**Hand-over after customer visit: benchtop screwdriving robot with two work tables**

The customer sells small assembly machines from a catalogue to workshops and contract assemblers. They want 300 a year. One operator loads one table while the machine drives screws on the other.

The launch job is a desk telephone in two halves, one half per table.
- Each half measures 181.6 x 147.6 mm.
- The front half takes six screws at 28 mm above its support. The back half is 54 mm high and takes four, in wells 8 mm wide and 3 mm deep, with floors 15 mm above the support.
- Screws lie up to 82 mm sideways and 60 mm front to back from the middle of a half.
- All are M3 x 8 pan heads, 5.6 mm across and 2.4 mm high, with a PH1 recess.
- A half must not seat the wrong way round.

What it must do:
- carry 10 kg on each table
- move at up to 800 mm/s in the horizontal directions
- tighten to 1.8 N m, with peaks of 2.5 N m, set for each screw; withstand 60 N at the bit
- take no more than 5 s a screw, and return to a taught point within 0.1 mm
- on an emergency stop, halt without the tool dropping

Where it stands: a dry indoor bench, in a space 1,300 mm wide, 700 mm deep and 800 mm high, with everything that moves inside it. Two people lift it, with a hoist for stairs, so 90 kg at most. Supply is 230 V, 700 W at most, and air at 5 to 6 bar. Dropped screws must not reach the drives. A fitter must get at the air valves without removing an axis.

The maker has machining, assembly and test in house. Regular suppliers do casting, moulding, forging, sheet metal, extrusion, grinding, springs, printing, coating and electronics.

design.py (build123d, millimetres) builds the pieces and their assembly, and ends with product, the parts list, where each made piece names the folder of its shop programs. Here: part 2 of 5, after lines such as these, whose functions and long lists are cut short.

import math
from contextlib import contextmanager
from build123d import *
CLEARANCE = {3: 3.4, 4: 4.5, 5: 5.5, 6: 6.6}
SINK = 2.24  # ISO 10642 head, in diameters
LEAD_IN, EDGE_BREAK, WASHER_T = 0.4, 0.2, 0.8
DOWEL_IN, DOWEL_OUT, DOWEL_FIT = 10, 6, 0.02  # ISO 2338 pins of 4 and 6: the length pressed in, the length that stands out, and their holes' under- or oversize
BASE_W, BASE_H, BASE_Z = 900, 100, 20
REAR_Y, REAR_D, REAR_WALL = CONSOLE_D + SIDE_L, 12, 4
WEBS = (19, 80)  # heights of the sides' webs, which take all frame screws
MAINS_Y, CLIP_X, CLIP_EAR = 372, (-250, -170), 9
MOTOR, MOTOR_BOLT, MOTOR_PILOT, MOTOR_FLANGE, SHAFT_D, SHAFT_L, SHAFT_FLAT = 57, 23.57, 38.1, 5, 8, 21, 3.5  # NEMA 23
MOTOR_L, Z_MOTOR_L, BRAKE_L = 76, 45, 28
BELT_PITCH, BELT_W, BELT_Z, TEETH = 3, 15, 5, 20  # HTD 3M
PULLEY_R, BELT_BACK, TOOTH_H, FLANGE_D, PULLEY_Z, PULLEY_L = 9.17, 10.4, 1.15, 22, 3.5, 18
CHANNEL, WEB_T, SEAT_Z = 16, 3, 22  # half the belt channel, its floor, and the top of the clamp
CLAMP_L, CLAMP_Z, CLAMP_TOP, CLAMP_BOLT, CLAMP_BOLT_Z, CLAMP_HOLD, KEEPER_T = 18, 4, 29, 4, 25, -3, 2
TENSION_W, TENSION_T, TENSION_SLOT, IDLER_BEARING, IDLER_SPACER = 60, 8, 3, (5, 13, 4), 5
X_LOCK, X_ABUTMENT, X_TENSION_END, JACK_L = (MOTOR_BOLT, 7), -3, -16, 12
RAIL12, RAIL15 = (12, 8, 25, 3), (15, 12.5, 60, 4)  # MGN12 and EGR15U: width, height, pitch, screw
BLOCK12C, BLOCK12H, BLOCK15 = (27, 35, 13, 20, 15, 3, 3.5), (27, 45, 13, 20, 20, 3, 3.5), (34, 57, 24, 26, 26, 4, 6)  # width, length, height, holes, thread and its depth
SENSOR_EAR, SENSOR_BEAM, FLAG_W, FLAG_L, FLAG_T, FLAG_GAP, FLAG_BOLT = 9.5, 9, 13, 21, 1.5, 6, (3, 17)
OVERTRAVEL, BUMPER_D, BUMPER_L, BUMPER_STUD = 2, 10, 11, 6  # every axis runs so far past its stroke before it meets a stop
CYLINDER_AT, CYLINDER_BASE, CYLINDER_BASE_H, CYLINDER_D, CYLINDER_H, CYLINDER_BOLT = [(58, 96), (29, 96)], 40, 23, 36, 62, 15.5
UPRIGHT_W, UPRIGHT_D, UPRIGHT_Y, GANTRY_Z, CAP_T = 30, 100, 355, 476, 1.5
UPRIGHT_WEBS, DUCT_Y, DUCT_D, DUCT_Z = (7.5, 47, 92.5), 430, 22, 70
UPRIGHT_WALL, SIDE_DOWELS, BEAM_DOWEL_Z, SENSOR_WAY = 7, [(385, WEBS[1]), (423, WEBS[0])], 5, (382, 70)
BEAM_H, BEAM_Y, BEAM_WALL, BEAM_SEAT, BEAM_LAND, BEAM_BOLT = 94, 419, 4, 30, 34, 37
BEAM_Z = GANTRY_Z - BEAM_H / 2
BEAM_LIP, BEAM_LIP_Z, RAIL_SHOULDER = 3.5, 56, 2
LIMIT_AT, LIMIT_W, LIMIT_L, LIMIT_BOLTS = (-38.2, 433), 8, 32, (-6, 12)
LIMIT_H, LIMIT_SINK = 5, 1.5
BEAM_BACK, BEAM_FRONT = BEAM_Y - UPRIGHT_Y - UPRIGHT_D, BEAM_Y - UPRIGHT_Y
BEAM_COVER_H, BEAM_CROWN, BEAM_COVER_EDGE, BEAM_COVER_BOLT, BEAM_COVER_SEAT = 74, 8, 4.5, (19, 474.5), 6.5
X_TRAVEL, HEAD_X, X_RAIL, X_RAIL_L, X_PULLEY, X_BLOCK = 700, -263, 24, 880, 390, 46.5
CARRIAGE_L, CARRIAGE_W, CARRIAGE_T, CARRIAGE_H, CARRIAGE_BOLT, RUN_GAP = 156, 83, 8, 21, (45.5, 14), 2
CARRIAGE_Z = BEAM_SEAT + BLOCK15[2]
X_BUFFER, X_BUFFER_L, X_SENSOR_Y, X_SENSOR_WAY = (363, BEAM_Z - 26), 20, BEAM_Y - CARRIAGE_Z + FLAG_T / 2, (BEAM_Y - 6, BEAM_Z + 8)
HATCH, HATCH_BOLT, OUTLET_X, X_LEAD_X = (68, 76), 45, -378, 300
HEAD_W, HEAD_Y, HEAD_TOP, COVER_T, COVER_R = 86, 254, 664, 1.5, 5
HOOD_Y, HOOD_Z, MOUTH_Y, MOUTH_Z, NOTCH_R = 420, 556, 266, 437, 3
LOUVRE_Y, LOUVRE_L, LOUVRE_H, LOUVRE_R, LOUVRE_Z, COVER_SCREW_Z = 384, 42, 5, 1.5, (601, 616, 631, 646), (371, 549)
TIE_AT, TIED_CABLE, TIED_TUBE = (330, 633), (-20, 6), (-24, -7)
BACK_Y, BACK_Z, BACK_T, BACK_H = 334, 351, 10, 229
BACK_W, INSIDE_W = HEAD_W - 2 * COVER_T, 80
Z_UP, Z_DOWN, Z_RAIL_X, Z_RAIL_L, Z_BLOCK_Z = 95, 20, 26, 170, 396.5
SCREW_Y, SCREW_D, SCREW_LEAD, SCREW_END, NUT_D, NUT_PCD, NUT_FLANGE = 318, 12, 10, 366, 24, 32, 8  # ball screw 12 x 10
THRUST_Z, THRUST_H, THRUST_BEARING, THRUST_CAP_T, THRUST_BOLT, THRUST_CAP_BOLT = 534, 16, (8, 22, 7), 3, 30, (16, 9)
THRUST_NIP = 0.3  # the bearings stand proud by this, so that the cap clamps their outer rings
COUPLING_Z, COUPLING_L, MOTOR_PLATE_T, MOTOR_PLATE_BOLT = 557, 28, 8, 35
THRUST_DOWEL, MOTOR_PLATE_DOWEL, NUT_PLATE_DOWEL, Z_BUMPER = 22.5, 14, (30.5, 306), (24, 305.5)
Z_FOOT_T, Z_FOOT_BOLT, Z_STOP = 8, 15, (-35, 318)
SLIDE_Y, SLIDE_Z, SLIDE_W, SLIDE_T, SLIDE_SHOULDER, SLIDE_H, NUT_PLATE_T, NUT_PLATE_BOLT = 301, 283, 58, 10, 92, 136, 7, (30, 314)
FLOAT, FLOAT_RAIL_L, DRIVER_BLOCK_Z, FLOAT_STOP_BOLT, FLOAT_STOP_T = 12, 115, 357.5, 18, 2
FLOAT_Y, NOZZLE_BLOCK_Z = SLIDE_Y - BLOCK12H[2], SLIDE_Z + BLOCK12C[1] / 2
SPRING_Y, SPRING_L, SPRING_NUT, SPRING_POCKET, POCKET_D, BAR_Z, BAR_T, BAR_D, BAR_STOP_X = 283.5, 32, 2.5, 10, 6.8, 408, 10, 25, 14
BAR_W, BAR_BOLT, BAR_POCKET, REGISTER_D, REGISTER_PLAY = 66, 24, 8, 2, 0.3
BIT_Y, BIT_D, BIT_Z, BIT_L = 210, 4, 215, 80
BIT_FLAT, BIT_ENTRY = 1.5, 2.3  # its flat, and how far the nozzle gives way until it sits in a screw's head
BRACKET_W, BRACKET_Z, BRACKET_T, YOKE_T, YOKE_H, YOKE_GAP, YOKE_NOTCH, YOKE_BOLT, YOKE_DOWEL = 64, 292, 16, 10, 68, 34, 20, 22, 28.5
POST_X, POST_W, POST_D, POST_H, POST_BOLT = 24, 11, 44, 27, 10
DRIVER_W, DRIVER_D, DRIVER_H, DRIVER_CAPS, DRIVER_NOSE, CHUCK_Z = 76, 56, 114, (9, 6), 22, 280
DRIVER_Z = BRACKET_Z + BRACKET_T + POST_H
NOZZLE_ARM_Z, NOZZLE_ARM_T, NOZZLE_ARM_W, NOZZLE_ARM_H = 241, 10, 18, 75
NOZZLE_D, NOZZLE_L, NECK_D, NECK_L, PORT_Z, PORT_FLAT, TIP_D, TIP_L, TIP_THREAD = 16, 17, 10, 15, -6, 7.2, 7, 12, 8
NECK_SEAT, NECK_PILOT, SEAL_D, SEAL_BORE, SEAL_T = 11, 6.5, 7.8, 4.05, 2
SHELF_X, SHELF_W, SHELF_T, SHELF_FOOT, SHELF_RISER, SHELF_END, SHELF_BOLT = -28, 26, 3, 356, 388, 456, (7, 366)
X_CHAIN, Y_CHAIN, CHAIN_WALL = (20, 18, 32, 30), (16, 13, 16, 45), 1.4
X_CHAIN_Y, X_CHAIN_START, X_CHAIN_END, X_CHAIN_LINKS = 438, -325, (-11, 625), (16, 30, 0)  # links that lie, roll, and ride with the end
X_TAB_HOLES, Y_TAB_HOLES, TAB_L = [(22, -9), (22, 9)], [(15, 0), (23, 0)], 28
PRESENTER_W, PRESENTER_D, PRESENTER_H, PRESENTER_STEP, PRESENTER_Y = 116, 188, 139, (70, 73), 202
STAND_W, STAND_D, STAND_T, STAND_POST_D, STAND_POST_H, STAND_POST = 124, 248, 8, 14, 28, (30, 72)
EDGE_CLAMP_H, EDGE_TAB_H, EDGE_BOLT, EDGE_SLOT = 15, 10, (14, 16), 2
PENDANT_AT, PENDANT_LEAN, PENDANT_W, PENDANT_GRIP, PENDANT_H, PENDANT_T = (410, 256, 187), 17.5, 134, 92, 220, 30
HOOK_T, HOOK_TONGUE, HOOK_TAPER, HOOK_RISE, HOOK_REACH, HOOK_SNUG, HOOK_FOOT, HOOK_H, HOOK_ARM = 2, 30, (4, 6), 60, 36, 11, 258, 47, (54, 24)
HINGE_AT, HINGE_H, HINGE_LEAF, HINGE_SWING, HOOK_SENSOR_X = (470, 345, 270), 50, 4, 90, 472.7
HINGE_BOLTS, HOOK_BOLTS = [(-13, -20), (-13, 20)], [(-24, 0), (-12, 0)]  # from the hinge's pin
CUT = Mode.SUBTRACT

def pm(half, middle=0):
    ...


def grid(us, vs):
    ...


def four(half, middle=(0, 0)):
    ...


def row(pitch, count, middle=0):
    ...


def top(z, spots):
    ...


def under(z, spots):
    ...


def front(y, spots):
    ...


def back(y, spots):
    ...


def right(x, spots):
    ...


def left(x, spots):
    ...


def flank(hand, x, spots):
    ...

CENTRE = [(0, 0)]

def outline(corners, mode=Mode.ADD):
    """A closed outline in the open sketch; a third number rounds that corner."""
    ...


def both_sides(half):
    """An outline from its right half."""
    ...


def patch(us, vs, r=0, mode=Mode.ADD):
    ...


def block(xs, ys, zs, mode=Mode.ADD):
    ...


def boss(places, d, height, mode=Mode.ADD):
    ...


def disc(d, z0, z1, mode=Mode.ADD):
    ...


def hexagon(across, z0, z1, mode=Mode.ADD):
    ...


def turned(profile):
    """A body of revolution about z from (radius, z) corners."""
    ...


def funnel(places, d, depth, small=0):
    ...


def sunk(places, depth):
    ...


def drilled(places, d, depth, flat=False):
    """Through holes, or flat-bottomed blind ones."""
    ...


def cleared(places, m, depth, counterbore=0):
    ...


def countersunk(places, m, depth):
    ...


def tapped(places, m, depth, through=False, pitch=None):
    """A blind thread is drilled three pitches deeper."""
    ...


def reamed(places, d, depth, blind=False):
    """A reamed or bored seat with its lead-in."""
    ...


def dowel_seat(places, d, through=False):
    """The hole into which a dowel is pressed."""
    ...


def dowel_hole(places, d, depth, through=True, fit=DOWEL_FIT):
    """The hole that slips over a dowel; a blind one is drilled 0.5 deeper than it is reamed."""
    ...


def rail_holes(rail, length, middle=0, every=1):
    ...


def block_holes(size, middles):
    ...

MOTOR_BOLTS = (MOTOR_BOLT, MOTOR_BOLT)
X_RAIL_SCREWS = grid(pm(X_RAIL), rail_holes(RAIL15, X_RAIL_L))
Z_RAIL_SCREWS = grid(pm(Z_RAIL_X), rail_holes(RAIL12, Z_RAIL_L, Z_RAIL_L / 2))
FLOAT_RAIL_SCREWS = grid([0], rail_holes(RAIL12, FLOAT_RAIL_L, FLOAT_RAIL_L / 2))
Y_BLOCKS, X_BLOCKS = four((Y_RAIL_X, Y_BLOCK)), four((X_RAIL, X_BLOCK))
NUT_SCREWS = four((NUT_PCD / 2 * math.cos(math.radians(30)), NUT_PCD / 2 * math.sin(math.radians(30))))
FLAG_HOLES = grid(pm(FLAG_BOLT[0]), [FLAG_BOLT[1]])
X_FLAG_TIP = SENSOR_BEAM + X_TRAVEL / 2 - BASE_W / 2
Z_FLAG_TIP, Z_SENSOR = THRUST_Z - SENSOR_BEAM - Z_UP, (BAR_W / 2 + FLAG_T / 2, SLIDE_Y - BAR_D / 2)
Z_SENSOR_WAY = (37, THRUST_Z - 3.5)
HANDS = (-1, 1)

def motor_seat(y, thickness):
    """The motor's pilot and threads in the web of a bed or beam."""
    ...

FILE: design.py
# ================================================================ gantry
def upright(hand):
    """Origin: inner face, front, lower end. Its rear chamber is the cable duct."""
    own = lambda spots: [(y - UPRIGHT_Y, z - BASE_Z) for y, z in spots]
    height, wall = GANTRY_Z - BASE_Z, UPRIGHT_WALL
    inside = lambda spots: flank(-hand, 0, own(spots))
    with BuildPart() as post:
        with BuildSketch():
            patch((0, hand * UPRIGHT_W), (0, UPRIGHT_D), 1)
            for span in ((15, 39.5), (54.5, 85)):
                patch((hand * wall, hand * (UPRIGHT_W - wall)), span, 2, CUT)
            for x in (0, hand * UPRIGHT_W):
                for y in (22, 78):
                    patch(pm(1, x), pm(1.5, y), mode=CUT)
        extrude(amount=height)
        webs = [UPRIGHT_Y + web for web in UPRIGHT_WEBS]
        cleared(inside(grid(webs[:2], [BASE_Z + z for z in WEBS]) + grid(webs[1:], pm(BEAM_BOLT, BEAM_Z))), 6, UPRIGHT_W)
        drilled(inside(grid([DUCT_Y], (DUCT_Z, BEAM_Z))), DUCT_D, wall + 2, flat=True)
        drilled(inside([X_SENSOR_WAY]), 6, wall + 2, flat=True)
        dowel_hole(inside([(y, BASE_Z + z) for y, z in SIDE_DOWELS] + grid([BEAM_Y - BEAM_DOWEL_Z], pm(BEAM_BOLT, BEAM_Z))), 6, wall)
        tapped(inside([X_BUFFER]), 4, 9)
        tapped(front(0, grid([hand * (BEAM_COVER_BOLT[1] - BASE_W / 2)], pm(BEAM_COVER_BOLT[0], BEAM_Z - BASE_Z))), 4, 10)
        for web in UPRIGHT_WEBS[::2]:  # the rear one opens into the beam screw's hole
            tapped(top(height, [(hand * UPRIGHT_W / 2, web)]), 3, 7.5, through=web > UPRIGHT_D / 2)
        if hand < 0:
            tapped(inside(grid([X_SENSOR_Y], pm(SENSOR_EAR, BEAM_Z))), 3, 7)
        else:
            tapped(front(0, [(HINGE_AT[0] + x - BASE_W / 2, HINGE_AT[2] + z - BASE_Z) for x, z in HINGE_BOLTS]), 4, 8)
            sensor = front(0, [(HOOK_SENSOR_X - BASE_W / 2, HINGE_AT[2] - BASE_Z)])
            tapped(sensor, 5, 20, pitch=0.5)
            boss(sensor, 5, -20.5, CUT)  # the thread's run-out and the drill's point open into the front chamber, for the lead
            funnel(sunk(sensor, 21.5), 4.5, 1.35)
            drilled(inside([SENSOR_WAY]), 10, wall)
    return post.part


def make_left_upright():
    return upright(-1)


def make_right_upright():
    return upright(1)


def make_upright_cap():
    with BuildPart() as cap:
        with BuildSketch():
            patch(pm(UPRIGHT_W / 2), (0, UPRIGHT_D), 1)
        extrude(amount=CAP_T)
        cleared(top(CAP_T, grid([0], UPRIGHT_WEBS[::2])), 3, CAP_T)
    return cap.part


OUTLET, WINDOW_R = (pm(19, OUTLET_X), (-22, -2)), 4.5


def make_beam():
    """Rails and belt lie in its open front, motor and cables in its rear chamber."""
    half, inner, rear = BEAM_H / 2, BEAM_H / 2 - BEAM_WALL, BEAM_BACK + BEAM_WALL
    lip, datum, floor = half - BEAM_LIP, X_RAIL + RAIL15[0] / 2, BEAM_SEAT - 1  # each rail lies against a milled shoulder
    with BuildPart() as beam:
        with BuildSketch(Plane.XZ):
            outline(both_sides([(half, BEAM_BACK, 1), (half, BEAM_LIP_Z, 0.5), (lip, BEAM_LIP_Z, 0.5), (lip, floor, 1), (BEAM_LAND, floor), (BEAM_LAND, BEAM_SEAT + RAIL_SHOULDER),
                                (datum, BEAM_SEAT + RAIL_SHOULDER), (datum, BEAM_SEAT), (CHANNEL, BEAM_SEAT), (CHANNEL, WEB_T, 1)]))
            outline(both_sides([(BEAM_BOLT - 6, rear, 1), (BEAM_BOLT - 6, rear + 9.5, 3), (inner, rear + 9.5, 0.5), (inner, 0, 2)]), CUT)
            for hand in HANDS:
                patch((hand * (CHANNEL + 4), hand * (BEAM_BOLT - 6)), (7, BEAM_SEAT - 9), 0.5, CUT)
            for z in (2, 22, 44):
                patch(pm(1.2, -half), pm(3, z), mode=CUT)  # grooves along the top
        extrude(amount=BASE_W / 2, both=True)
        with BuildSketch(Plane.XY.offset(BEAM_BACK)):
            patch(pm(30), pm(32, X_PULLEY), WINDOW_R)
            patch(pm(30), pm(HATCH[1] / 2, -X_PULLEY), WINDOW_R)
        extrude(amount=BEAM_WALL, mode=CUT)
        with BuildSketch(Plane.YZ.offset(-half)):
            patch(*OUTLET, WINDOW_R)  # the cables come out here
        extrude(amount=BEAM_WALL, mode=CUT)
        with BuildSketch():
            with Locations((0, -X_PULLEY)):
                SlotCenterToCenter(2 * TENSION_SLOT, 9, rotation=90)
        extrude(amount=WEB_T, mode=CUT)
        motor_seat(X_PULLEY, 7)
        tapped(under(0, grid(pm(X_LOCK[0]), [X_LOCK[1] - X_PULLEY])), 4, 7, through=True)
        dowel_hole(under(0, grid(pm(X_LOCK[0]), [X_ABUTMENT - X_PULLEY])), 4, 7, fit=-DOWEL_FIT)
        tapped(top(floor, [(LIMIT_AT[0], end * (LIMIT_AT[1] + y)) for end in HANDS for y in LIMIT_BOLTS]), 3, 5)
        tapped(top(BEAM_SEAT, X_RAIL_SCREWS), 4, 9, through=True)
        tapped(under(BEAM_BACK, grid([0], pm(HATCH_BOLT, -X_PULLEY))), 3, BEAM_WALL, through=True)
        drilled(right(half, grid(pm(CLAMP_BOLT, HEAD_X), [CLAMP_BOLT_Z])), 6.2, half - CHANNEL)  # the driver's way to the belt keeper
        for along, across in X_TAB_HOLES:
            tapped(left(-half, [(X_CHAIN_START - along, BEAM_Y - X_CHAIN_Y - across)]), 3, BEAM_WALL if across < 0 else 6, through=across < 0)
        drilled(under(BEAM_BACK, [(0, X_LEAD_X)]), 10, BEAM_WALL)
        ports = grid(pm(BEAM_BOLT), [BEAM_FRONT - web for web in UPRIGHT_WEBS[1:]])
        for face, y in zip((front, back), pm(BASE_W / 2)):
            tapped(face(y, ports), 6, 16)
            dowel_seat(face(y, grid(pm(BEAM_BOLT), [BEAM_DOWEL_Z])), 6)
    return beam.part


def make_beam_hatch():
    with BuildPart() as hatch:
        with BuildSketch():
            RectangleRounded(HATCH[0], 2 * HATCH_BOLT + 12, 3)
        extrude(amount=CAP_T)
        cleared(top(CAP_T, grid([0], pm(HATCH_BOLT))), 3, CAP_T)
    return hatch.part


def make_beam_cover():
    half, wall, edge = BEAM_COVER_H / 2, 2.5, BEAM_COVER_EDGE
    with BuildPart() as cover:
        with BuildSketch(Plane.XZ):
            with BuildLine():
                ThreePointArc((-half, edge), (0, BEAM_CROWN), (half, edge))
                Polyline((half, edge), (half, 0), (half - wall, 0), (half - wall, edge - 2))
                ThreePointArc((half - wall, edge - 2), (0, BEAM_CROWN - wall), (wall - half, edge - 2))
                Polyline((wall - half, edge - 2), (wall - half, 0), (-half, 0), (-half, edge))
            make_face()
            for x in pm(BEAM_COVER_BOLT[0]):
                patch(pm(4, x), (0, 5.5))  # ribs under the screws
        extrude(amount=BASE_W / 2 + UPRIGHT_W, both=True)
        for end in HANDS:
            rim = cover.faces().sort_by(Axis.Y, reverse=end > 0)[0].edges()
            chamfer([rim.sort_by(Axis.X)[0], rim.sort_by(Axis.Z)[-1], rim.sort_by(Axis.X)[-1]], EDGE_BREAK)
        countersunk(top(BEAM_COVER_SEAT, four(BEAM_COVER_BOLT)), 4, BEAM_COVER_SEAT)
    return cover.part


def make_carriage():
    """Its two arms reach round the beam's cover to the head, 2 clear of cover and lips"""
    edge, x, y = CARRIAGE_W / 2, CARRIAGE_BOLT[0] + 5.5, CARRIAGE_BOLT[1] + 12
    with BuildPart() as carriage:
        with BuildSketch():
            RectangleRounded(CARRIAGE_W, CARRIAGE_L, 3)
        extrude(amount=CARRIAGE_T)
        with BuildSketch(Plane.XY.offset(CARRIAGE_T)):
            outline(both_sides([(edge, -2 * y), (edge, -y, 5.5), (x, -y), (x, y), (edge, y, 5.5), (edge, 2 * y)]))
        extrude(amount=BEAM_LIP_Z + RUN_GAP - CARRIAGE_Z - CARRIAGE_T)
        for hand in HANDS:
            block((hand * (BEAM_COVER_H / 2 + RUN_GAP), hand * x), pm(y), (CARRIAGE_T, CARRIAGE_H))
        cleared(top(CARRIAGE_T, block_holes(BLOCK15, X_BLOCKS)), 4, CARRIAGE_T, counterbore=4.5)
        cleared(top(CARRIAGE_T, grid([CLAMP_HOLD], pm(CLAMP_BOLT))), 3, CARRIAGE_T, counterbore=3.5)
        tapped(top(CARRIAGE_T, [(x, X_FLAG_TIP + y) for x, y in FLAG_HOLES]), 3, CARRIAGE_T, through=True)
        tapped(top(CARRIAGE_H, four(CARRIAGE_BOLT)), 5, 12)
        dowel_seat(top(CARRIAGE_H, grid(pm(CARRIAGE_BOLT[0]), [0])), 4)
    return carriage.part


PENDANT, HINGE = Location(PENDANT_AT, (-PENDANT_LEAN, 0, 0)), Pos(*HINGE_AT)
HOOK = Pos(PENDANT_AT[0], HINGE_AT[1] - HINGE_LEAF - 1, HOOK_FOOT)
TONGUE = Location((0, 0, HOOK_H), (90 - HOOK_RISE, 0, 0)) * Pos(0, 0, HOOK_REACH)  # the upper edge of the tongue's end, with z along the tongue


def make_pendant_hook():
    """Its tapered tongue rises so steeply that the pendant must be lifted off; origin at the foot's lower rear edge, in line with the tongue"""
    t, edge, (narrower, taper) = HOOK_T, HOOK_TONGUE / 2, HOOK_TAPER
    upper, lower = ((spot.Y, spot.Z) for spot in (TONGUE.position, (TONGUE * Pos(0, -t, 0)).position))
    with BuildPart() as hook:
        with BuildSketch(Plane.YZ):
            outline([(0, 0), (0, HOOK_H, 2 * t), upper, lower, (-t, HOOK_H - t * math.tan(math.radians(45 - HOOK_RISE / 2)), t), (-t, 0)])
        extrude(amount=edge, both=True)
        block((0, HOOK_ARM[0]), (-t, 0), (0, HOOK_ARM[1]))
        with BuildSketch(Plane(TONGUE * Plane.XZ.location)):
            for hand in HANDS:
                outline([(hand * (edge - 2 * narrower), taper), (hand * (edge + narrower), taper), (hand * (edge + narrower), -2 * taper)])
        extrude(amount=t + 1, both=True, mode=CUT)
        cleared(front(-t, [(HINGE_AT[0] + x - PENDANT_AT[0], HINGE_AT[2] + z - HOOK_FOOT) for x, z in HOOK_BOLTS]), 4, t)
    return hook.part


# ================================================================ head
def make_back_plate():
    """Origin: front face, lower end"""
    with BuildPart() as plate:
        block(pm(BACK_W / 2), (0, BACK_T), (0, BACK_H))
        for hand in HANDS:  # each rail lies against a shoulder
            block((hand * (Z_RAIL_X + RAIL12[0] / 2), hand * BACK_W / 2), (-RAIL_SHOULDER, 0), (0, Z_RAIL_L))
        dowel_hole(back(BACK_T, grid([0], pm(CARRIAGE_BOLT[0], BEAM_Z - BACK_Z))), 4, BACK_T)
        dowel_seat(back(BACK_T, grid(pm(THRUST_DOWEL), [THRUST_Z + THRUST_H / 2 - BACK_Z])), 4, through=True)
        dowel_seat(top(BACK_H, grid(pm(MOTOR_PLATE_DOWEL), [BACK_T / 2])), 4)
        tapped(front(0, Z_RAIL_SCREWS), 3, BACK_T, through=True)
        cleared(front(0, four(CARRIAGE_BOLT[::-1], (0, BEAM_Z - BACK_Z))), 5, BACK_T, counterbore=5.5)
        cleared(front(0, grid(pm(THRUST_BOLT), [THRUST_Z + THRUST_H / 2 - BACK_Z])), 5, BACK_T)
        drilled(front(0, [(Z_SENSOR_WAY[0], Z_SENSOR_WAY[1] - BACK_Z)]), 5.5, BACK_T)  # for the home sensor's lead
        tapped(top(BACK_H, grid(pm(MOTOR_PLATE_BOLT), [BACK_T / 2])), 4, 9)
        tapped(under(0, grid(pm(Z_FOOT_BOLT), [BACK_T / 2])), 4, 9)
        for hand in HANDS:
            tapped(flank(hand, hand * BACK_W / 2, [(BACK_T / 2, z - BACK_Z) for z in COVER_SCREW_Z]), 3, 7)
    return plate.part


def make_z_foot():
    with BuildPart() as foot:
        with BuildSketch():
            patch(pm(INSIDE_W / 2), (SLIDE_Y + SLIDE_T + 2 - BACK_Y, BACK_T), 2)
        extrude(amount=-Z_FOOT_T)
        cleared(under(-Z_FOOT_T, grid(pm(Z_FOOT_BOLT), [BACK_T / 2])), 4, Z_FOOT_T)
        tapped(under(-Z_FOOT_T, [(Z_STOP[0], Z_STOP[1] - BACK_Y)]), 5, Z_FOOT_T, through=True)
    return foot.part


def make_thrust_block():
    """Holds the ball screw's pair of bearings; origin on the screw's axis"""
    bore, outer, width = THRUST_BEARING
    with BuildPart() as housing:
        with BuildSketch():
            patch(pm(INSIDE_W / 2), (SLIDE_Y - BAR_D - 2 - SCREW_Y, BACK_Y - SCREW_Y), 2)
        extrude(amount=THRUST_H)
        drilled(top(THRUST_H, CENTRE), outer - 4, THRUST_H)
        reamed(top(THRUST_H, CENTRE), outer, 2 * width - THRUST_NIP, blind=True)
        tapped(top(THRUST_H, four(THRUST_CAP_BOLT)), 3, 7)
        tapped(under(0, grid([Z_SENSOR[0]], pm(SENSOR_EAR, Z_SENSOR[1] - SCREW_Y))), 3, 7)
        tapped(under(0, grid(pm(Z_BUMPER[0]), [Z_BUMPER[1] - SCREW_Y])), 4, BUMPER_STUD + 1)
        dowel_hole(back(BACK_Y - SCREW_Y, grid(pm(THRUST_DOWEL), [THRUST_H / 2])), 4, DOWEL_OUT + 1, through=False)
        tapped(back(BACK_Y - SCREW_Y, grid(pm(THRUST_BOLT), [THRUST_H / 2])), 5, 11)
    return housing.part


def make_thrust_cap():
    with BuildPart() as cap:
        with BuildSketch():
            RectangleRounded(2 * THRUST_CAP_BOLT[0] + 11, 2 * THRUST_CAP_BOLT[1] + 11, 3)
            Circle(THRUST_BEARING[1] / 2 - 2, mode=CUT)
        extrude(amount=THRUST_CAP_T)
        cleared(top(THRUST_CAP_T, four(THRUST_CAP_BOLT)), 3, THRUST_CAP_T)
    return cap.part


def make_motor_plate():
    t = MOTOR_PLATE_T
    with BuildPart() as plate:
        with BuildSketch():
            patch(pm(INSIDE_W / 2), (-31, SHELF_RISER - 6 - SCREW_Y), 3)
        extrude(amount=t)
        reamed(top(t, CENTRE), MOTOR_PILOT, t)
        tapped(top(t, four(MOTOR_BOLTS) + grid(pm(SHELF_BOLT[0], SHELF_X), [SHELF_BOLT[1] - SCREW_Y])), 4, t, through=True)
        cleared(top(t, grid(pm(MOTOR_PLATE_BOLT), [BACK_Y + BACK_T / 2 - SCREW_Y])), 4, t)
        dowel_hole(under(0, grid(pm(MOTOR_PLATE_DOWEL), [BACK_Y + BACK_T / 2 - SCREW_Y])), 4, t)
    return plate.part


def make_nut_plate():
    with BuildPart() as plate:
        with BuildSketch():
            outline(both_sides([(INSIDE_W / 2, SLIDE_Y - SCREW_Y, 2), (INSIDE_W / 2, 3, 2), (18.5, 3, 4.5), (18.5, 15, 2)]))
        extrude(amount=NUT_PLATE_T)
        reamed(top(NUT_PLATE_T, CENTRE), NUT_D, NUT_PLATE_T)
        tapped(top(NUT_PLATE_T, NUT_SCREWS), 3, NUT_PLATE_T, through=True)
        cleared(top(NUT_PLATE_T, grid(pm(NUT_PLATE_BOLT[0]), [NUT_PLATE_BOLT[1] - SCREW_Y])), 4, NUT_PLATE_T)
        dowel_hole(under(0, grid(pm(NUT_PLATE_DOWEL[0]), [NUT_PLATE_DOWEL[1] - SCREW_Y])), 4, NUT_PLATE_T)
    return plate.part


SLIDE_PAD = BACK_Y - BLOCK12H[2] - SLIDE_Y
Z_BLOCKS = grid(pm(Z_RAIL_X), [Z_BLOCK_Z - SLIDE_Z])


def make_z_slide():
    """Origin: front face, lower end."""
    with BuildPart() as slide:
        with BuildSketch(Plane.XZ):
            outline(both_sides([(SLIDE_W / 2, 0, 2), (SLIDE_W / 2, SLIDE_SHOULDER, 5.5), (INSIDE_W / 2, SLIDE_SHOULDER), (INSIDE_W / 2, SLIDE_H)]))
        extrude(amount=-SLIDE_PAD)
        with BuildSketch(Plane.XZ.offset(-SLIDE_T)):
            patch(pm(INSIDE_W), (0, SLIDE_SHOULDER))
            patch(pm(NUT_D / 2 + 1), (0, SLIDE_H))  # the ball screw passes here
        extrude(amount=-SLIDE_PAD, mode=CUT)
        with BuildSketch(Plane.XZ.offset(SLIDE_Y - SCREW_Y + NUT_D / 2 + 0.5)):
            patch(pm(NUT_D / 2 + 1), pm(26, SLIDE_H), 5.5)  # and its nut here
        extrude(amount=-SLIDE_PAD, mode=CUT)
        cleared(front(0, block_holes(BLOCK12H, Z_BLOCKS)), 3, SLIDE_PAD, counterbore=3)
        drilled(front(0, grid(pm(CARRIAGE_BOLT[1]), [SLIDE_SHOULDER - 6])), 9, SLIDE_T)  # the head's lower screws come out through here
        tapped(front(0, FLOAT_RAIL_SCREWS), 3, SLIDE_T, through=True)
        tapped(front(0, grid(pm(BAR_BOLT), [BAR_Z + BAR_T / 2 - SLIDE_Z])), 4, 11)
        tapped(top(SLIDE_H, grid(pm(NUT_PLATE_BOLT[0]), [NUT_PLATE_BOLT[1] - SLIDE_Y])), 4, 10)
        dowel_seat(top(SLIDE_H, grid(pm(NUT_PLATE_DOWEL[0]), [NUT_PLATE_DOWEL[1] - SLIDE_Y])), 4)
        tapped(under(0, grid(pm(FLOAT_STOP_BOLT), [SLIDE_T / 2])), 3, 7)
    return slide.part


def make_float_stop():
    with BuildPart() as stop:
        with BuildSketch():
            patch(pm(FLOAT_STOP_BOLT + 6), (-11, SLIDE_T), 2)
        extrude(amount=FLOAT_STOP_T)
        cleared(top(FLOAT_STOP_T, grid(pm(FLOAT_STOP_BOLT), [SLIDE_T / 2])), 3, FLOAT_STOP_T)
    return stop.part


def make_spring_bar():
    with BuildPart() as bar:
        with BuildSketch():
            patch(pm(BAR_W / 2), (-BAR_D, 0), 1)
        extrude(amount=BAR_T)
        cleared(under(0, [(0, SPRING_Y - SLIDE_Y)]), 5, BAR_T, counterbore=BAR_POCKET)  # seats the driver spring
        tapped(top(BAR_T, [(BAR_STOP_X, SPRING_Y - SLIDE_Y)]), 4, BAR_T, through=True)
        cleared(front(-BAR_D, grid(pm(BAR_BOLT), [BAR_T / 2])), 4, BAR_D)
        tapped(right(BAR_W / 2, [(y - BAR_D / 2, Z_FLAG_TIP - z - BAR_Z) for y, z in FLAG_HOLES]), 3, BAR_W / 2 - BAR_BOLT - 1, through=True)
    return bar.part


YOKE_Z = BRACKET_Z + BRACKET_T
REGISTER = (-BLOCK12H[0] / 2, BLOCK12H[0] / 2 + REGISTER_PLAY)  # an MGN12 block lies with its datum side on the left lip, and clear of the right one

def make_driver_yoke():
    """Hangs the bracket on the upper float block, which lies in its groove, astride the nozzle arm"""
    spring = [(0, SPRING_Y - FLOAT_Y)]
    with BuildPart() as yoke:
        with BuildSketch(Plane.XZ.offset(-REGISTER_D)):
            outline(both_sides([(YOKE_GAP / 2, YOKE_NOTCH), (YOKE_GAP / 2, 0), (BRACKET_W / 2, 0), (BRACKET_W / 2, YOKE_H, 3)]))
            with Locations(*grid(pm(YOKE_GAP / 2 - 3.5), [YOKE_NOTCH])):
                Circle(3.5, mode=CUT)
        extrude(amount=YOKE_T + REGISTER_D)
        block(REGISTER, (0, REGISTER_D), (0, YOKE_H), CUT)
        dowel_seat(under(0, grid(pm(YOKE_DOWEL), [-YOKE_T / 2])), 4)
        cleared(front(-YOKE_T, block_holes(BLOCK12H, [(0, DRIVER_BLOCK_Z - YOKE_Z)])), 3, YOKE_T, counterbore=3)
        tapped(under(0, grid(pm(YOKE_BOLT), [-YOKE_T / 2])), 5, 11)
        drilled(under(YOKE_NOTCH, spring), POCKET_D, SPRING_POCKET, flat=True)
        tapped(top(YOKE_H, spring), 5, 9)
    return yoke.part


def make_driver_bracket():
    edge, nose, rear = BRACKET_W / 2, -POST_D / 2 - 3, FLOAT_Y - BIT_Y
    with BuildPart() as bracket:
        with BuildSketch():
            outline(both_sides([(edge - 4, nose), (edge, nose + 4), (edge, rear), (YOKE_GAP / 2, rear), (YOKE_GAP / 2, 45, 4.5)]))
        extrude(amount=BRACKET_T)
        reamed(top(BRACKET_T, CENTRE), DRIVER_NOSE, BRACKET_T)
        cleared(under(0, four((POST_X, POST_BOLT))), 4, BRACKET_T, counterbore=4.5)
        cleared(under(0, grid(pm(YOKE_BOLT), [rear - YOKE_T / 2])), 5, BRACKET_T)
        dowel_hole(top(BRACKET_T, grid(pm(YOKE_DOWEL), [rear - YOKE_T / 2])), 4, DOWEL_OUT + 1, through=False)
        tapped(right(edge, grid((6, 28), [BRACKET_T / 2])), 3, 4)  # spare threads
    return bracket.part


def make_driver_post():
    with BuildPart() as post:
        with BuildSketch():
            RectangleRounded(POST_W, POST_D, 1)
        extrude(amount=POST_H)
        cleared(top(POST_H, grid([0], pm(POST_BOLT))), 4, POST_H)
        tapped(front(-POST_D / 2, [(0, POST_H / 2 + 2)]), 5, 5)  # a spare thread
    return post.part


def make_nozzle_arm():
    """Origin: underside, on the bit's axis. The lower float block lies between its two lips."""
    rear, leg, knee, neck = FLOAT_Y - BIT_Y, 48, 37, 8
    with BuildPart() as arm:
        with BuildSketch(Plane.YZ):
            outline([(-10, 0), (leg + 10, 0, 2), (leg + 10, knee, 4.5), (rear + REGISTER_D, knee), (rear + REGISTER_D, NOZZLE_ARM_H), (rear - 9, NOZZLE_ARM_H), (rear - 9, knee + neck, 4.2),
                     (leg, knee + neck, 2), (leg, NOZZLE_ARM_T, 4.5), (-10, NOZZLE_ARM_T)])
        extrude(amount=YOKE_GAP / 2 - 1, both=True)
        for hand in HANDS:
            block((hand * NOZZLE_ARM_W / 2, hand * YOKE_GAP), (-10, rear - 14), (0, NOZZLE_ARM_H), CUT)
        block(REGISTER, (rear, rear + REGISTER_D), (0, NOZZLE_ARM_H), CUT)
        reamed(under(0, CENTRE), NECK_SEAT, NOZZLE_ARM_T)
        cleared(back(rear, block_holes(BLOCK12C, [(0, NOZZLE_BLOCK_Z - NOZZLE_ARM_Z)])), 3, 9)
        pocket = top(NOZZLE_ARM_H, [(0, SPRING_Y - BIT_Y)])
        drilled(pocket, POCKET_D, SPRING_POCKET, flat=True)
        reamed(sunk(pocket, SPRING_POCKET), 3.98, NOZZLE_ARM_H - SPRING_POCKET - knee)  # for the spring's guide pin
    return arm.part


NOZZLE_PROFILE = [(NOZZLE_D / 2, -NOZZLE_L), (NOZZLE_D / 2, 0), (NECK_SEAT / 2 - 0.02, 0), (NECK_SEAT / 2 - 0.02, NECK_PILOT), (NECK_D / 2, NECK_PILOT + 0.5),
                  (NECK_D / 2, NECK_L - 0.7), (NECK_D / 2 - 0.7, NECK_L)]
NOZZLE_CHAMBER, TIP_SEAT, BIT_BORE, NECK_PLAIN, FINE_PITCH = 14.5, 6.5, 5, 8.5, 1
TIP_PROFILE = [(TIP_D / 2, -TIP_L), (TIP_D / 2, -2), (5.5, -2), (5.5, 0), (TIP_THREAD / 2, 0), (TIP_THREAD / 2, 5.3), (TIP_THREAD / 2 - 0.7, 6)]
TIP_BORE, TIP_MOUTH, TIP_RELIEF = 5, (5.7, 2.5), (6.7, 1.5)  # the mouth takes an M3 pan head


def make_nozzle_body():
    """M10x1 neck, M8x1 seat for the tip; the bit runs 0.5 clear of its bore."""
    with BuildPart() as body:
        turned([(0, -NOZZLE_L), *NOZZLE_PROFILE, (0, NECK_L)])
        disc(BIT_BORE, -NOZZLE_L, NECK_L, CUT)
        disc(TIP_THREAD, -NOZZLE_L, TIP_SEAT - NOZZLE_L, CUT)
        disc(TIP_THREAD - 1, -NOZZLE_L, NOZZLE_CHAMBER - NOZZLE_L, CUT)
        funnel(under(NOZZLE_CHAMBER - NOZZLE_L, CENTRE), TIP_THREAD - 1, 0.18 * (TIP_THREAD - 1))
        block(pm(NOZZLE_D), (-NOZZLE_D, -PORT_FLAT), (-NOZZLE_L, 0), CUT)
        tapped(front(-PORT_FLAT, [(0, PORT_Z)]), 5, PORT_FLAT - 2.2, through=True)
    return body.part


def make_nozzle_tip():
    with BuildPart() as tip:
        turned([(0, -TIP_L), *TIP_PROFILE, (0, TIP_PROFILE[-1][1])])
        disc(TIP_THREAD, 0, TIP_RELIEF[1], CUT)
        disc(TIP_RELIEF[0], 0, TIP_RELIEF[1])
        disc(TIP_BORE, -TIP_L, TIP_L, CUT)
        disc(TIP_MOUTH[0], -TIP_L, TIP_MOUTH[1] - TIP_L, CUT)
    return tip.part


DRIVER_SPRING, NOZZLE_SPRING = (1.1, 8.4, 17, 44.5, SPRING_L - SPRING_NUT + BAR_POCKET), (0.5, 6, 22, 48, SPRING_L)  # wire, outside, coils, free and fitted length


def sleeve(outside, bore, length):
    with BuildPart() as tube:
        disc(outside, 0, length)
        disc(bore, 0, length, CUT)
    return tube.part


def make_seal_ring():
    """Seals the bit: it lies loose under the nozzle nut, follows the bit 0.6 either way, and the vacuum draws it onto the neck"""
    return sleeve(SEAL_D, SEAL_BORE, SEAL_T)


def make_driver_spring():
    wire, outside, *_, fitted = DRIVER_SPRING
    return sleeve(outside, outside - 2 * wire, fitted)


def make_nozzle_spring():
    """3 to 5 N."""
    wire, outside, *_, fitted = NOZZLE_SPRING
    return sleeve(outside, outside - 2 * wire, fitted)


COVER_H, HOOD_D, COVER_D, MOUTH_D = HEAD_TOP - COVER_T - BACK_Z, HOOD_Y - HEAD_Y, BACK_Y + BACK_T - HEAD_Y, MOUTH_Y - HEAD_Y
COVER_SCREWS = [(COVER_D - BACK_T / 2, z - BACK_Z) for z in COVER_SCREW_Z]


def louvres(mode):
    for z in LOUVRE_Z:
        patch(pm(LOUVRE_L / 2, LOUVRE_Y - HEAD_Y), pm(LOUVRE_H / 2, z - BACK_Z), LOUVRE_R, mode)


def make_head_cover():
    """Front and left side; origin: front face, lower edge."""
    outer, inner = HEAD_W / 2, HEAD_W / 2 - COVER_T
    with BuildPart() as cover:
        with BuildSketch():
            outline(both_sides([(outer, 0, COVER_R + COVER_T), (outer, HOOD_D), (inner, HOOD_D), (inner, COVER_T, COVER_R)]))
            patch((0, HEAD_W), (MOUTH_D, HOOD_D), mode=CUT)
        extrude(amount=COVER_H)
        with BuildSketch(Plane.YZ):
            patch((COVER_D, HOOD_D + 10), (-10, HOOD_Z - BACK_Z), NOTCH_R)
            patch((-10, MOUTH_D), (-10, MOUTH_Z - BACK_Z), NOTCH_R)
            louvres(Mode.ADD)
        extrude(amount=-HEAD_W, mode=CUT)
        block((0, HEAD_W), (0, MOUTH_D), (0, MOUTH_Z - BACK_Z), CUT)
        cleared(left(-outer, COVER_SCREWS), 3, COVER_T)
    return cover.part


def make_head_cheek():
    """The cover's right side is welded on, as the brake can't close so deep a U"""
    with BuildPart() as cheek:
        with BuildSketch():
            outline([(MOUTH_D, 0), (COVER_D, 0), (COVER_D, HOOD_Z - BACK_Z, NOTCH_R), (HOOD_D, HOOD_Z - BACK_Z), (HOOD_D, COVER_H), (MOUTH_D, COVER_H)])
            louvres(CUT)
        extrude(amount=COVER_T)
        cleared(top(COVER_T, COVER_SCREWS), 3, COVER_T)
    return cheek.part


def make_head_lid():
    with BuildPart() as lid:
        with BuildSketch():
            outline(both_sides([(HEAD_W / 2, 0, COVER_R + COVER_T), (HEAD_W / 2, HOOD_D, 1)]))
        extrude(amount=COVER_T)
    return lid.part


SHELF_Z = BACK_Z + BACK_H + MOTOR_PLATE_T
SHELF_H = X_CHAIN_END[1] - X_CHAIN[1] / 2 - SHELF_Z


def make_chain_shelf():
    """Origin: under the foot, at the riser's front face"""
    t, foot, end = SHELF_T, SHELF_FOOT - SHELF_RISER, SHELF_END - SHELF_RISER
    with BuildPart() as shelf:
        with BuildSketch(Plane.YZ):
            outline([(foot, 0), (t, 0, 2 * t), (t, SHELF_H - t, t), (end, SHELF_H - t), (end, SHELF_H), (0, SHELF_H, 2 * t), (0, t, t), (foot, t)])
        extrude(amount=SHELF_W / 2, both=True)
        cleared(top(t, grid(pm(SHELF_BOLT[0]), [SHELF_BOLT[1] - SHELF_RISER])), 4, t)
        tapped(top(SHELF_H, [(X_CHAIN_END[0] - along - SHELF_X, X_CHAIN_Y + across - SHELF_RISER) for along, across in X_TAB_HOLES]), 3, t, through=True)
    return shelf.part


# ================================================================ presenter's stand
def make_stand_plate():
    x, y = STAND_W / 2, STAND_D / 2
    with BuildPart() as plate:
        with BuildSketch():
            outline(both_sides([(x - 8, -y), (x, 8 - y), (x, y - 8), (x - 8, y)]))
        extrude(amount=-STAND_T)
        countersunk(top(0, four(STAND_POST)), 5, STAND_T)
        tapped(top(0, four((EDGE_BOLT[0], PRESENTER_D / 2 + EDGE_BOLT[1]))), 4, STAND_T, through=True)
    return plate.part


def make_stand_post():
    return sleeve(STAND_POST_D, CLEARANCE[5], STAND_POST_H)


def make_edge_clamp():
    """Locates one end of the presenter; origin on that end."""
    jaw, edge = PRESENTER_W / 2 + 0.1, STAND_W / 2
    with BuildPart() as clamp:
        with BuildSketch():
            outline(both_sides([(22, -24, 2), (22, -6, 2.5), (edge, -6, 2), (edge, 14), (jaw, 14), (jaw, 0)]))
            with Locations(*grid(pm(jaw - 1.5), [1.5])):
                Circle(2.5, mode=CUT)  # corner reliefs
            with Locations(*grid(pm(EDGE_BOLT[0]), [-EDGE_BOLT[1]])):
                SlotCenterToCenter(2 * EDGE_SLOT, CLEARANCE[4], rotation=90, mode=CUT)  # to set the pickup point under the bit's path
        extrude(amount=EDGE_CLAMP_H)
        block(pm(30), (-30, -6), (EDGE_TAB_H, EDGE_CLAMP_H), CUT)
        block((-43, -31), (-10, 5), (EDGE_CLAMP_H - 7, EDGE_CLAMP_H), CUT)  # leaves the presenter's dirt outlet free
        drilled(front(-24, grid(pm(EDGE_BOLT[0]), [2.5])), 2.5, 24 - EDGE_BOLT[1] - EDGE_SLOT)
    return clamp.part


# ================================================================ standard parts
CAP_HEAD = {3: (5.5, 2.5), 4: (7, 3), 5: (8.5, 4), 6: (10, 5)}  # ISO 4762: head, key
BUTTON_HEAD = {3: (5.7, 1.65, 2), 4: (7.6, 2.2, 2.5), 5: (9.5, 2.75, 3), 6: (10.5, 3.3, 4)}  # ISO 7380: head, height, key
PAN_HEAD = {3: (5.6, 2.4), 4: (8, 3.1)}  # ISO 7045


def make_cap_screw(m, length):
    head, key = CAP_HEAD[m]
    with BuildPart() as screw:
        turned([(0, -length), (m / 2, -length), (m / 2, 0), (head / 2, 0), (head / 2, 0.9 * m), (head / 2 - 0.1 * m, m), (0, m)])
        hexagon(key, 0.45 * m, m, CUT)
    return screw.part


def domed_head(m, length, head, height, rim):
    with BuildSketch(Plane.XZ) as sketch:
        with BuildLine():
            Polyline((head / 5, height), (0, height), (0, -length), (m / 2, -length), (m / 2, 0), (head / 2, 0), (head / 2, rim))
            RadiusArc((head / 2, rim), (head / 5, height), -0.6 * head)
        make_face()
    revolve(sketch.sketch, Axis.Z)


def make_button_screw(m, length):
    head, height, key = BUTTON_HEAD[m]
    with BuildPart() as screw:
        domed_head(m, length, head, height, 0.15 * height)
        hexagon(key, 0.4 * height, height, CUT)
    return screw.part


def make_pan_screw(m, length):
    head, height = PAN_HEAD[m]
    with BuildPart() as screw:
        domed_head(m, length, head, height, 0.45 * height)
        block(pm(m / 2), pm(m / 9), (0.4 * height, height), CUT)
        block(pm(m / 9), pm(m / 2), (0.4 * height, height), CUT)
    return screw.part


def make_sunk_screw(m, length):
    with BuildPart() as screw:
        turned([(0, -length), (m / 2, -length), (m / 2, (1 - SINK) * m / 2), (SINK * m / 2, 0), (0, 0)])
        hexagon(BUTTON_HEAD[m][2], -0.44 * m, 0, CUT)
    return screw.part


def make_set_screw(m, length):
    with BuildPart() as screw:
        turned([(0, -length), (0.38 * m, -length), (m / 2, 0.12 * m - length), (m / 2, 0), (0, 0)])
        hexagon(m / 2, -0.39 * length, 0, CUT)
    return screw.part


def make_nut(m, across, height):
    with BuildPart() as nut:
        hexagon(across, 0, height)
        disc(m, 0, height, CUT)
    return nut.part


UNION_THREAD = 5.5


def make_union_nut():
    room = NECK_L - NOZZLE_ARM_T + SEAL_T + 0.2
    with BuildPart() as nut:
        hexagon(14, 0, room + 1.3)
        disc(NECK_D, 0, UNION_THREAD, CUT)
        disc(NECK_D - FINE_PITCH, 0, room, CUT)
        disc(6, 0, 2 * room, CUT)
    return nut.part


def make_pin(d, z0, z1):
    with BuildPart() as pin:
        disc(d, z0, z1)
        chamfer(pin.edges().filter_by(GeomType.CIRCLE), d / 10)
    return pin.part


def make_inner_ring(size):
    bore, outside, width = size
    return sleeve(round(bore + 0.32 * (outside - bore), 1), bore, width)


def make_outer_ring(size):
    """With its balls and seals, which stand back from both faces."""
    bore, outside, width = size
    with BuildPart() as ring:
        disc(outside, 0, width)
        disc(round(bore + 0.32 * (outside - bore), 1) + 0.1, 0, width, CUT)
        for z in (0, width - 0.3):
            disc(outside - 3, z, z + 0.3, CUT)
    return ring.part


def make_stud_buffer(d, height, m, stud):
    with BuildPart() as buffer:
        turned([(0, -stud), (m / 2, -stud), (m / 2, 0), (d / 2, 0), (0.42 * d, height, 1.5), (0, height)])
    return buffer.part


def make_cable_tie():
    with BuildPart() as tie:
        block((-1.5, 0), pm(10), pm(10))
        with BuildSketch(Plane.XZ):
            patch((TIED_CABLE[0], 0), (2, 9))
            with Locations(TIED_CABLE):
                Circle(5.5)
            with Locations(TIED_TUBE):
                Circle(9)
                Circle(3, mode=CUT)
            with Locations(TIED_CABLE):
                Circle(3.5, mode=CUT)
        extrude(amount=4, both=True)
    return tie.part


def make_grommet(wall=REAR_WALL):
    with BuildPart() as grommet:
        turned([(2.6, -1.5), (5.2, -1.5), (5.7, 0), (5, 0), (5, wall), (7, wall), (7, wall + 1.5), (2.6, wall + 1.5)])
    return grommet.part


def make_duct_bush(length):
    outer, inner = DUCT_D / 2 + 0.02, DUCT_D / 2 - 1
    with BuildPart() as bush:
        turned([(inner, 0, 0.4), (outer, 0, 0.4), (outer, length, 0.4), (inner, length, 0.4)])
    return bush.part


def make_cable_clip():
    """Origin under its screw."""
    with BuildPart() as clip:
        with BuildSketch(Plane.YZ):
            patch((-CLIP_EAR, 4), (0, 2))
            with Locations((-CLIP_EAR, 4.2)):
                Circle(4.1)
                Circle(3, mode=CUT)
        extrude(amount=5, both=True)
        cleared(top(2, CENTRE), 3, 2)
    return clip.part


def make_outlet_grommet():
    length, width = (high - low for low, high in OUTLET)
    with BuildPart() as grommet:
        for z, height, longer, wider in ((0, 1, 4, 4), (-BEAM_WALL, BEAM_WALL, 0, 0), (-BEAM_WALL - 1, 1, 1.4, 0)):
            with BuildSketch(Plane.XY.offset(z)):
                RectangleRounded(length + longer, width + wider, WINDOW_R)
                RectangleRounded(length - 3, width - 1.6, WINDOW_R - 1, mode=CUT)
            extrude(amount=height)
    return grommet.part


# ================================================================ guides and drives
def rail_section(rail, play=0, mode=Mode.ADD):
    edge, height = rail[0] / 2 + play, rail[1] + play
    groove = rail[1] - 2.6
    outline(both_sides([(edge, 0), (edge, groove - 1.2), (edge - 1, groove - 0.4), (edge - 1, groove + 0.4), (edge, groove + 1.2), (edge, height)]), mode)


def make_rail(rail, length):
    with BuildPart() as guide:
        with BuildSketch(Plane.XZ):
            rail_section(rail)
        extrude(amount=length / 2, both=True)
        cleared(top(rail[1], grid([0], rail_holes(rail, length))), rail[3], rail[1], counterbore=rail[3] + 1.5)
    return guide.part


def make_block(size, rail):
    width, length, height, *_, m, depth = size
    with BuildPart() as runner:
        with BuildSketch(Plane.XZ):
            patch(pm(width / 2), (rail[1] / 2 - 1, height), 0.5)
            rail_section(rail, 0.03, CUT)
        extrude(amount=length / 2 - 6, both=True)
        with BuildSketch(Plane.XZ):  # return caps and wipers
            patch(pm(width / 2 - 0.5), (rail[1] / 2 - 0.8, height - 0.5), 1)
            rail_section(rail, 0.03, CUT)
        extrude(amount=length / 2, both=True)
        boss(top(height, block_holes(size, CENTRE)), m, -depth, CUT)
    return runner.part


def make_stator(length):
    """A NEMA 23 stepper, with its face at z = 0."""
    with BuildPart() as motor:
        with BuildSketch():
            RectangleRounded(MOTOR, MOTOR, 4)
            with Locations(*four(MOTOR_BOLTS)):
                Circle(2.5, mode=CUT)
        extrude(amount=-MOTOR_FLANGE)
        with BuildSketch():
            Rectangle(MOTOR - 0.6, MOTOR - 0.6)
            with Locations(*four((MOTOR / 2, MOTOR / 2))):
                RectangleRounded(19, 19, 4.5, mode=CUT)
        extrude(amount=-length)
        disc(MOTOR_PILOT - 0.05, 0, 1.6)
        block(pm(8), (-MOTOR / 2 - 3, -MOTOR / 2 + 1), (3 - length, 13 - length))  # keyed socket
        disc(36, 10 - length, -10, CUT)
        disc(SHAFT_D + 0.06, -length, 1.6, CUT)
    return motor.part


def make_rotor(length, tail=0):
    with BuildPart() as rotor:
        disc(SHAFT_D, -length - tail, SHAFT_L)
        chamfer(rotor.edges().sort_by(Axis.Z)[-1], LEAD_IN)
        disc(35.5, 10.1 - length, -10.1)
        block(pm(SHAFT_D), (SHAFT_FLAT, SHAFT_D), (5, SHAFT_L), CUT)
    return rotor.part


def make_z_brake():
    with BuildPart() as brake:
        turned([(4.1, 0), (25, 0), (25, -BRAKE_L, 2), (0, -BRAKE_L), (0, -22), (4.1, -22)])
    return brake.part


def toothed_wheel():
    with BuildSketch() as teeth:
        Circle(PULLEY_R)
        with PolarLocations(PULLEY_R - 0.3, TEETH):
            Circle(0.95, mode=CUT)
    extrude(teeth.sketch, PULLEY_L)
    for z in (0, PULLEY_L - 1):
        disc(FLANGE_D, z, z + 1)


def make_pulley():
    with BuildPart() as pulley:
        toothed_wheel()
        disc(SHAFT_D + 0.02, 0, PULLEY_L, CUT)
        boss(back(0, [(0, PULLEY_L / 2)]), 4, FLANGE_D, CUT)
    return pulley.part


def make_idler():
    with BuildPart() as idler:
        toothed_wheel()
        disc(IDLER_BEARING[1] - 2, 0, PULLEY_L, CUT)
        disc(IDLER_BEARING[1] - 0.01, 0, 2 * (IDLER_SPACER + IDLER_BEARING[2]) - PULLEY_Z, CUT)
    return idler.part


def make_belt(centres):
    """The corded back, with the teeth of its free run; those on the wheels and on the clamp's run are left off"""
    count = int((centres - 2 * FLANGE_D) // BELT_PITCH)
    teeth = [corner for y in row(BELT_PITCH, count) for corner in ((-PULLEY_R, y - 0.95), (TOOTH_H - PULLEY_R, y - 0.5), (TOOTH_H - PULLEY_R, y + 0.5), (-PULLEY_R, y + 0.95))]
    with BuildPart() as belt:
        with BuildSketch():
            SlotCenterToCenter(centres, 2 * BELT_BACK, rotation=90)
            with BuildLine():
                Polyline((-PULLEY_R, -centres / 2), *teeth, (-PULLEY_R, centres / 2))
                Line((PULLEY_R, -centres / 2), (PULLEY_R, centres / 2))
                for end in HANDS:
                    ThreePointArc((-PULLEY_R, end * centres / 2), (0, end * (centres / 2 + PULLEY_R)), (PULLEY_R, end * centres / 2))
            make_face(mode=CUT)
        extrude(amount=BELT_W)
    return belt.part


THRUST_SEAT = THRUST_Z + THRUST_H + THRUST_NIP - 2 * THRUST_BEARING[2]


def make_ball_screw():
    """Origin at its shoulder: journal 8, M8x1, and a 6 mm end with a flat; the ball track is left off"""
    with BuildPart() as screw:
        turned([(0, SCREW_END - THRUST_SEAT), (SCREW_D / 2 - 1, SCREW_END - THRUST_SEAT), (SCREW_D / 2, SCREW_END - THRUST_SEAT + 1), (SCREW_D / 2, 0), (4, 0), (4, 20), (3, 20), (3, 29.6), (2.6, 30), (0, 30)])
        block(pm(3), (-3, -2.5), (21, 30), CUT)
    return screw.part


def make_ball_nut():
    with BuildPart() as nut:
        with BuildSketch():
            Circle(20)
            Rectangle(40, 30, mode=Mode.INTERSECT)
        extrude(amount=NUT_FLANGE)
        disc(NUT_D - 0.04, -30, 0)
        disc(SCREW_D + 0.1, -30, NUT_FLANGE, CUT)
        cleared(top(NUT_FLANGE, NUT_SCREWS), 3, NUT_FLANGE, counterbore=3.5)
    return nut.part


COUPLING_SCREWS = (5, 21)


def make_coupling():
    """Its flexing middle is bored clear of the motor's shaft"""
    with BuildPart() as coupling:
        turned([(3.01, 0), (10, 0), (10, 9), (8.5, 9), (8.5, 17), (10, 17), (10, COUPLING_L), (4.01, COUPLING_L), (4.01, 17), (4.5, 17), (4.5, 9), (3.01, 9)])
        boss(front(0, grid([0], COUPLING_SCREWS)), 4, 11, CUT)
    return coupling.part


def make_home_sensor():
    with BuildPart() as sensor:
        with BuildSketch():
            SlotCenterToCenter(2 * SENSOR_EAR, 6.4, rotation=90)
        extrude(amount=2)
        block(pm(6.7), pm(3.5), (0, SENSOR_BEAM + 2))
        block(pm(2.5), pm(4), (2, SENSOR_BEAM + 2), CUT)
        cleared(top(2, grid([0], pm(SENSOR_EAR))), 3, 2)
    return sensor.part


def make_limit_sensor():
    """Senses the guide block that comes over its inner end."""
    with BuildPart() as sensor:
        add(make_pane(LIMIT_W, LIMIT_L, LIMIT_H))
        cleared(top(LIMIT_H, grid([0], LIMIT_BOLTS)), 3, LIMIT_H, counterbore=LIMIT_SINK)
    return sensor.part


def make_hook_sensor():
    with BuildPart() as sensor:
        disc(5, -15, 2.7)
    return sensor.part


HINGE_BASE = UPRIGHT_Y - HINGE_AT[1]
HINGE_FACE, KNUCKLE = HINGE_BASE - 3, 15


def make_hinge_base():
    """Origin on the pin; its rib stops the leaf at a right angle."""
    with BuildPart() as base:
        block((-19, 0), (HINGE_FACE, HINGE_BASE), pm(HINGE_H / 2))
        block((-4, 0), (5.3, HINGE_FACE), pm(HINGE_H / 2))
        for end in HANDS:
            disc(10, end * KNUCKLE, end * HINGE_H / 2)
            block((-4, 0), (0, HINGE_FACE), (end * KNUCKLE, end * HINGE_H / 2))
        disc(6, *pm(KNUCKLE))
        cleared(front(HINGE_FACE, HINGE_BOLTS), 4, HINGE_BASE - HINGE_FACE)
    return base.part


def make_hinge_leaf():
    heights = pm(KNUCKLE - 0.05)
    with BuildPart() as leaf:
        disc(9.8, *heights)
        block((-30, 0), (-HINGE_LEAF - 1, -1), heights)
        block((-19, -16), (-1, HINGE_FACE), heights)
        block((0, 6.5), (-HINGE_LEAF - 1, 0), heights)
        disc(6.04, *heights, CUT)
        boss(front(-HINGE_LEAF - 1, HOOK_BOLTS), 4, -HINGE_LEAF, CUT)
    return leaf.part


# ================================================================ cable chains
def chain_link(chain, start=0, eye=True, pin=True):
    """One link along x: outer cheeks with eyes at its start, inner cheeks with pins at its end, and a bar above and below."""
    pitch, height, width, turn = chain
    r, outer, t = height / 2, width / 2, CHAIN_WALL
    relief = r * math.tan(math.radians(turn / 2)) + 1.5
    for present, at, span, face in ((eye, start, (start, start + pitch - relief), outer), (pin, start + pitch, (start + relief, start + pitch), outer - t - 0.1)):
        if present:
            with BuildSketch(*[Plane.XZ.offset(y) for y in (face - t, -face)]) as cheeks:
                patch(span, pm(r))
                with Locations((at, 0)):
                    Circle(r)
                    if at == start:
                        Circle(2.1, mode=CUT)
                with Locations((2 * start + pitch - at, 0)):
                    Circle(r + 0.3, mode=CUT)
            extrude(cheeks.sketch, t)
    inner = outer - 2 * t - 0.1
    for side in HANDS:
        block(pm(0.6, start + pitch / 2), (side * inner, side * outer), pm(r))
        block((start + relief, start + pitch - relief), pm(inner), (side * (r - 1.2), side * r))
    if pin:
        boss(back(inner, [(start + pitch, 0)]) + front(-inner, [(start + pitch, 0)]), 4, 2 * t - 0.3)


def make_chain_link(chain):
    with BuildPart() as link:
        chain_link(chain)
    return link.part


def straight_links(chain, count, start=0):
    pitch, height, width, turn = chain
    r, outer, inner = height / 2, width / 2, width / 2 - 2 * CHAIN_WALL - 0.1
    middles = row(pitch, count, start + count * pitch / 2)
    with BuildSketch(Plane.XZ.offset(inner), Plane.XZ.offset(-outer)) as cheeks:
        patch((start - pitch / 2, start + (count + 0.5) * pitch), pm(r))
    extrude(cheeks.sketch, outer - inner)
    with Locations(*[(x, 0, z) for x, z in grid(middles, pm(r - 0.6))]):
        Box(pitch - 2 * r * math.tan(math.radians(turn / 2)) - 3, 2 * inner, 1.2)
    with BuildSketch(Plane.XZ.offset(outer - 0.5), Plane.XZ.offset(-outer)) as seams:
        with Locations(*grid(row(pitch, count + 1, start + count * pitch / 2), [0])):
            Circle(r - 0.3)
            Circle(r - 0.8, mode=CUT)
            Circle(2.1)
    extrude(seams.sketch, 0.5, mode=CUT)


def make_chain_anchor(chain, count, holes):
    """The fixed bracket with those links that never lift."""
    pitch, height, width, _ = chain
    with BuildPart() as run:
        chain_link(chain, -pitch, eye=False)
        chain_link(chain, (count - 1) * pitch)
        straight_links(chain, count - 1)
        block((-TAB_L, -pitch / 2), pm(width / 2 - 2), (-height / 2, 1.5 - height / 2))
        cleared(top(1.5 - height / 2, [(-along, across) for along, across in holes]), 3, 1.5)
    return run.part


def make_chain_end(chain, count, holes):
    """The moving bracket with those links that never bend."""
    pitch, height, width, _ = chain
    with BuildPart() as run:
        chain_link(chain, count * pitch, pin=False)
        if count:
            chain_link(chain)
            straight_links(chain, count - 1, pitch)
        block((count * pitch + pitch / 2, count * pitch + TAB_L), pm(width / 2 - 2), (height / 2 - 1.5, height / 2))
        cleared(top(height / 2, [(count * pitch + along, across) for along, across in holes]), 3, 1.5)
    return run.part


# ================================================================ screwdriver
def driver_outline():
    x, y = DRIVER_W / 2, DRIVER_D / 2
    outline(both_sides([(x - 4, -y, 2), (x, 4 - y, 2), (x, y - 4, 2), (x - 4, y, 2)]))


def make_driver_body():
    with BuildPart() as body:
        with BuildSketch(Plane.XY.offset(DRIVER_CAPS[0])):
            driver_outline()
        extrude(amount=DRIVER_H - sum(DRIVER_CAPS))
        disc(30, DRIVER_CAPS[0], 80, CUT)
    return body.part


def make_driver_base():
    with BuildPart() as cap:
        with BuildSketch():
            driver_outline()
        extrude(amount=DRIVER_CAPS[0])
        disc(11.06, 0, DRIVER_CAPS[0], CUT)
        boss(top(0, four((POST_X, POST_BOLT))), 4, 8, CUT)
    return cap.part


def make_driver_nose():
    r = DRIVER_NOSE / 2 - 0.02
    with BuildPart() as nose:
        turned([(5.53, 0), (r, 0), (r, -14), (r + 1.5, -14), (r + 1.5, -POST_H), (r, -POST_H), (r, -POST_H - 7.5), (r - 0.5, -POST_H - 8), (5.53, -POST_H - 8)])
    return nose.part


def make_driver_top():
    with BuildPart() as cap:
        with BuildSketch():
            driver_outline()
        extrude(amount=-DRIVER_CAPS[1])
        chamfer(cap.faces().sort_by(Axis.Z)[-1].edges(), 0.6)
        screws = top(0, four((DRIVER_W / 2 - 7, DRIVER_D / 2 - 7)))
        boss(screws, 6, -2.5, CUT)
        boss(sunk(screws, 2.5), 5, 2)
    return cap.part


def make_driver_socket():
    with BuildPart() as socket:
        hexagon(20, 0, 3)
        disc(16, 3, 7)
    return socket.part


def make_driver_plug():
    ribs = [corner for k in range(9) for r, z in [(7.4 - 0.2 * k, 25 + 5 * k)] for corner in ((r - 1.2, z), (r - 1.2, z + 1.6), (r, z + 1.6), (r, z + 5))]
    with BuildPart() as plug:
        turned([(0, 0), (10, 0), (10, 7), (7.6, 7), (7.6, 25), *ribs, (0, 70)])
    return plug.part


def make_spindle():
    """The driver's rotor and its bit holder; origin at the holder's mouth."""
    shoulder = DRIVER_Z + DRIVER_CAPS[0] - CHUCK_Z
    with BuildPart() as spindle:
        disc(11, 0, shoulder + 1)
        disc(29.5, shoulder + 0.1, shoulder + 70.9)
        disc(BIT_D + 0.02, 0, BIT_Z + BIT_L - CHUCK_Z, CUT)
        block(pm(BIT_D / 2), (BIT_FLAT + 0.03, BIT_D), (9, BIT_Z + BIT_L - CHUCK_Z))  # drives the bit by its flat
        boss(back(0, [(0, 6)]), 3, 6, CUT)
    return spindle.part


def make_bit():
    with BuildPart() as bit:
        turned([(0, 0), (0.5, 0), (BIT_D / 2, 3), (BIT_D / 2, BIT_L - 1), (BIT_D / 2 - 0.7, BIT_L), (0, BIT_L)])
        for x, y in four((1, 1)):
            block((0.35 * x, 3 * x), (0.35 * y, 3 * y), (0, 6), CUT)
        block(pm(BIT_D), (BIT_FLAT, BIT_D), (BIT_L - 13, BIT_L), CUT)
    return bit.part


def make_vacuum_elbow():
    """M5 stud along -z, tube port along +y."""
    with BuildPart() as elbow:
        disc(5, -3.5, 0)
        hexagon(8, 0, 4)
        turned([(0, 4), (5, 4), (5, 19, 3), (0, 19)])
        boss(back(0, [(0, 13)]), 9, 6)
        boss(back(6, [(0, 13)]), 12.5, 9)
        boss(back(15, [(0, 13)]), 8.5, 1.5)
        boss(back(16.5, [(0, 13)]), 12, 1.5)
        disc(2.5, -3.5, 14, CUT)
        boss(back(0, [(0, 13)]), 3, 18, CUT)
        boss(back(8, [(0, 13)]), 6, 10, CUT)
    return elbow.part


# ================================================================ pneumatics
CYLINDER_PORTS = [(CYLINDER_D / 2, 52), (CYLINDER_BASE / 2, 10)]
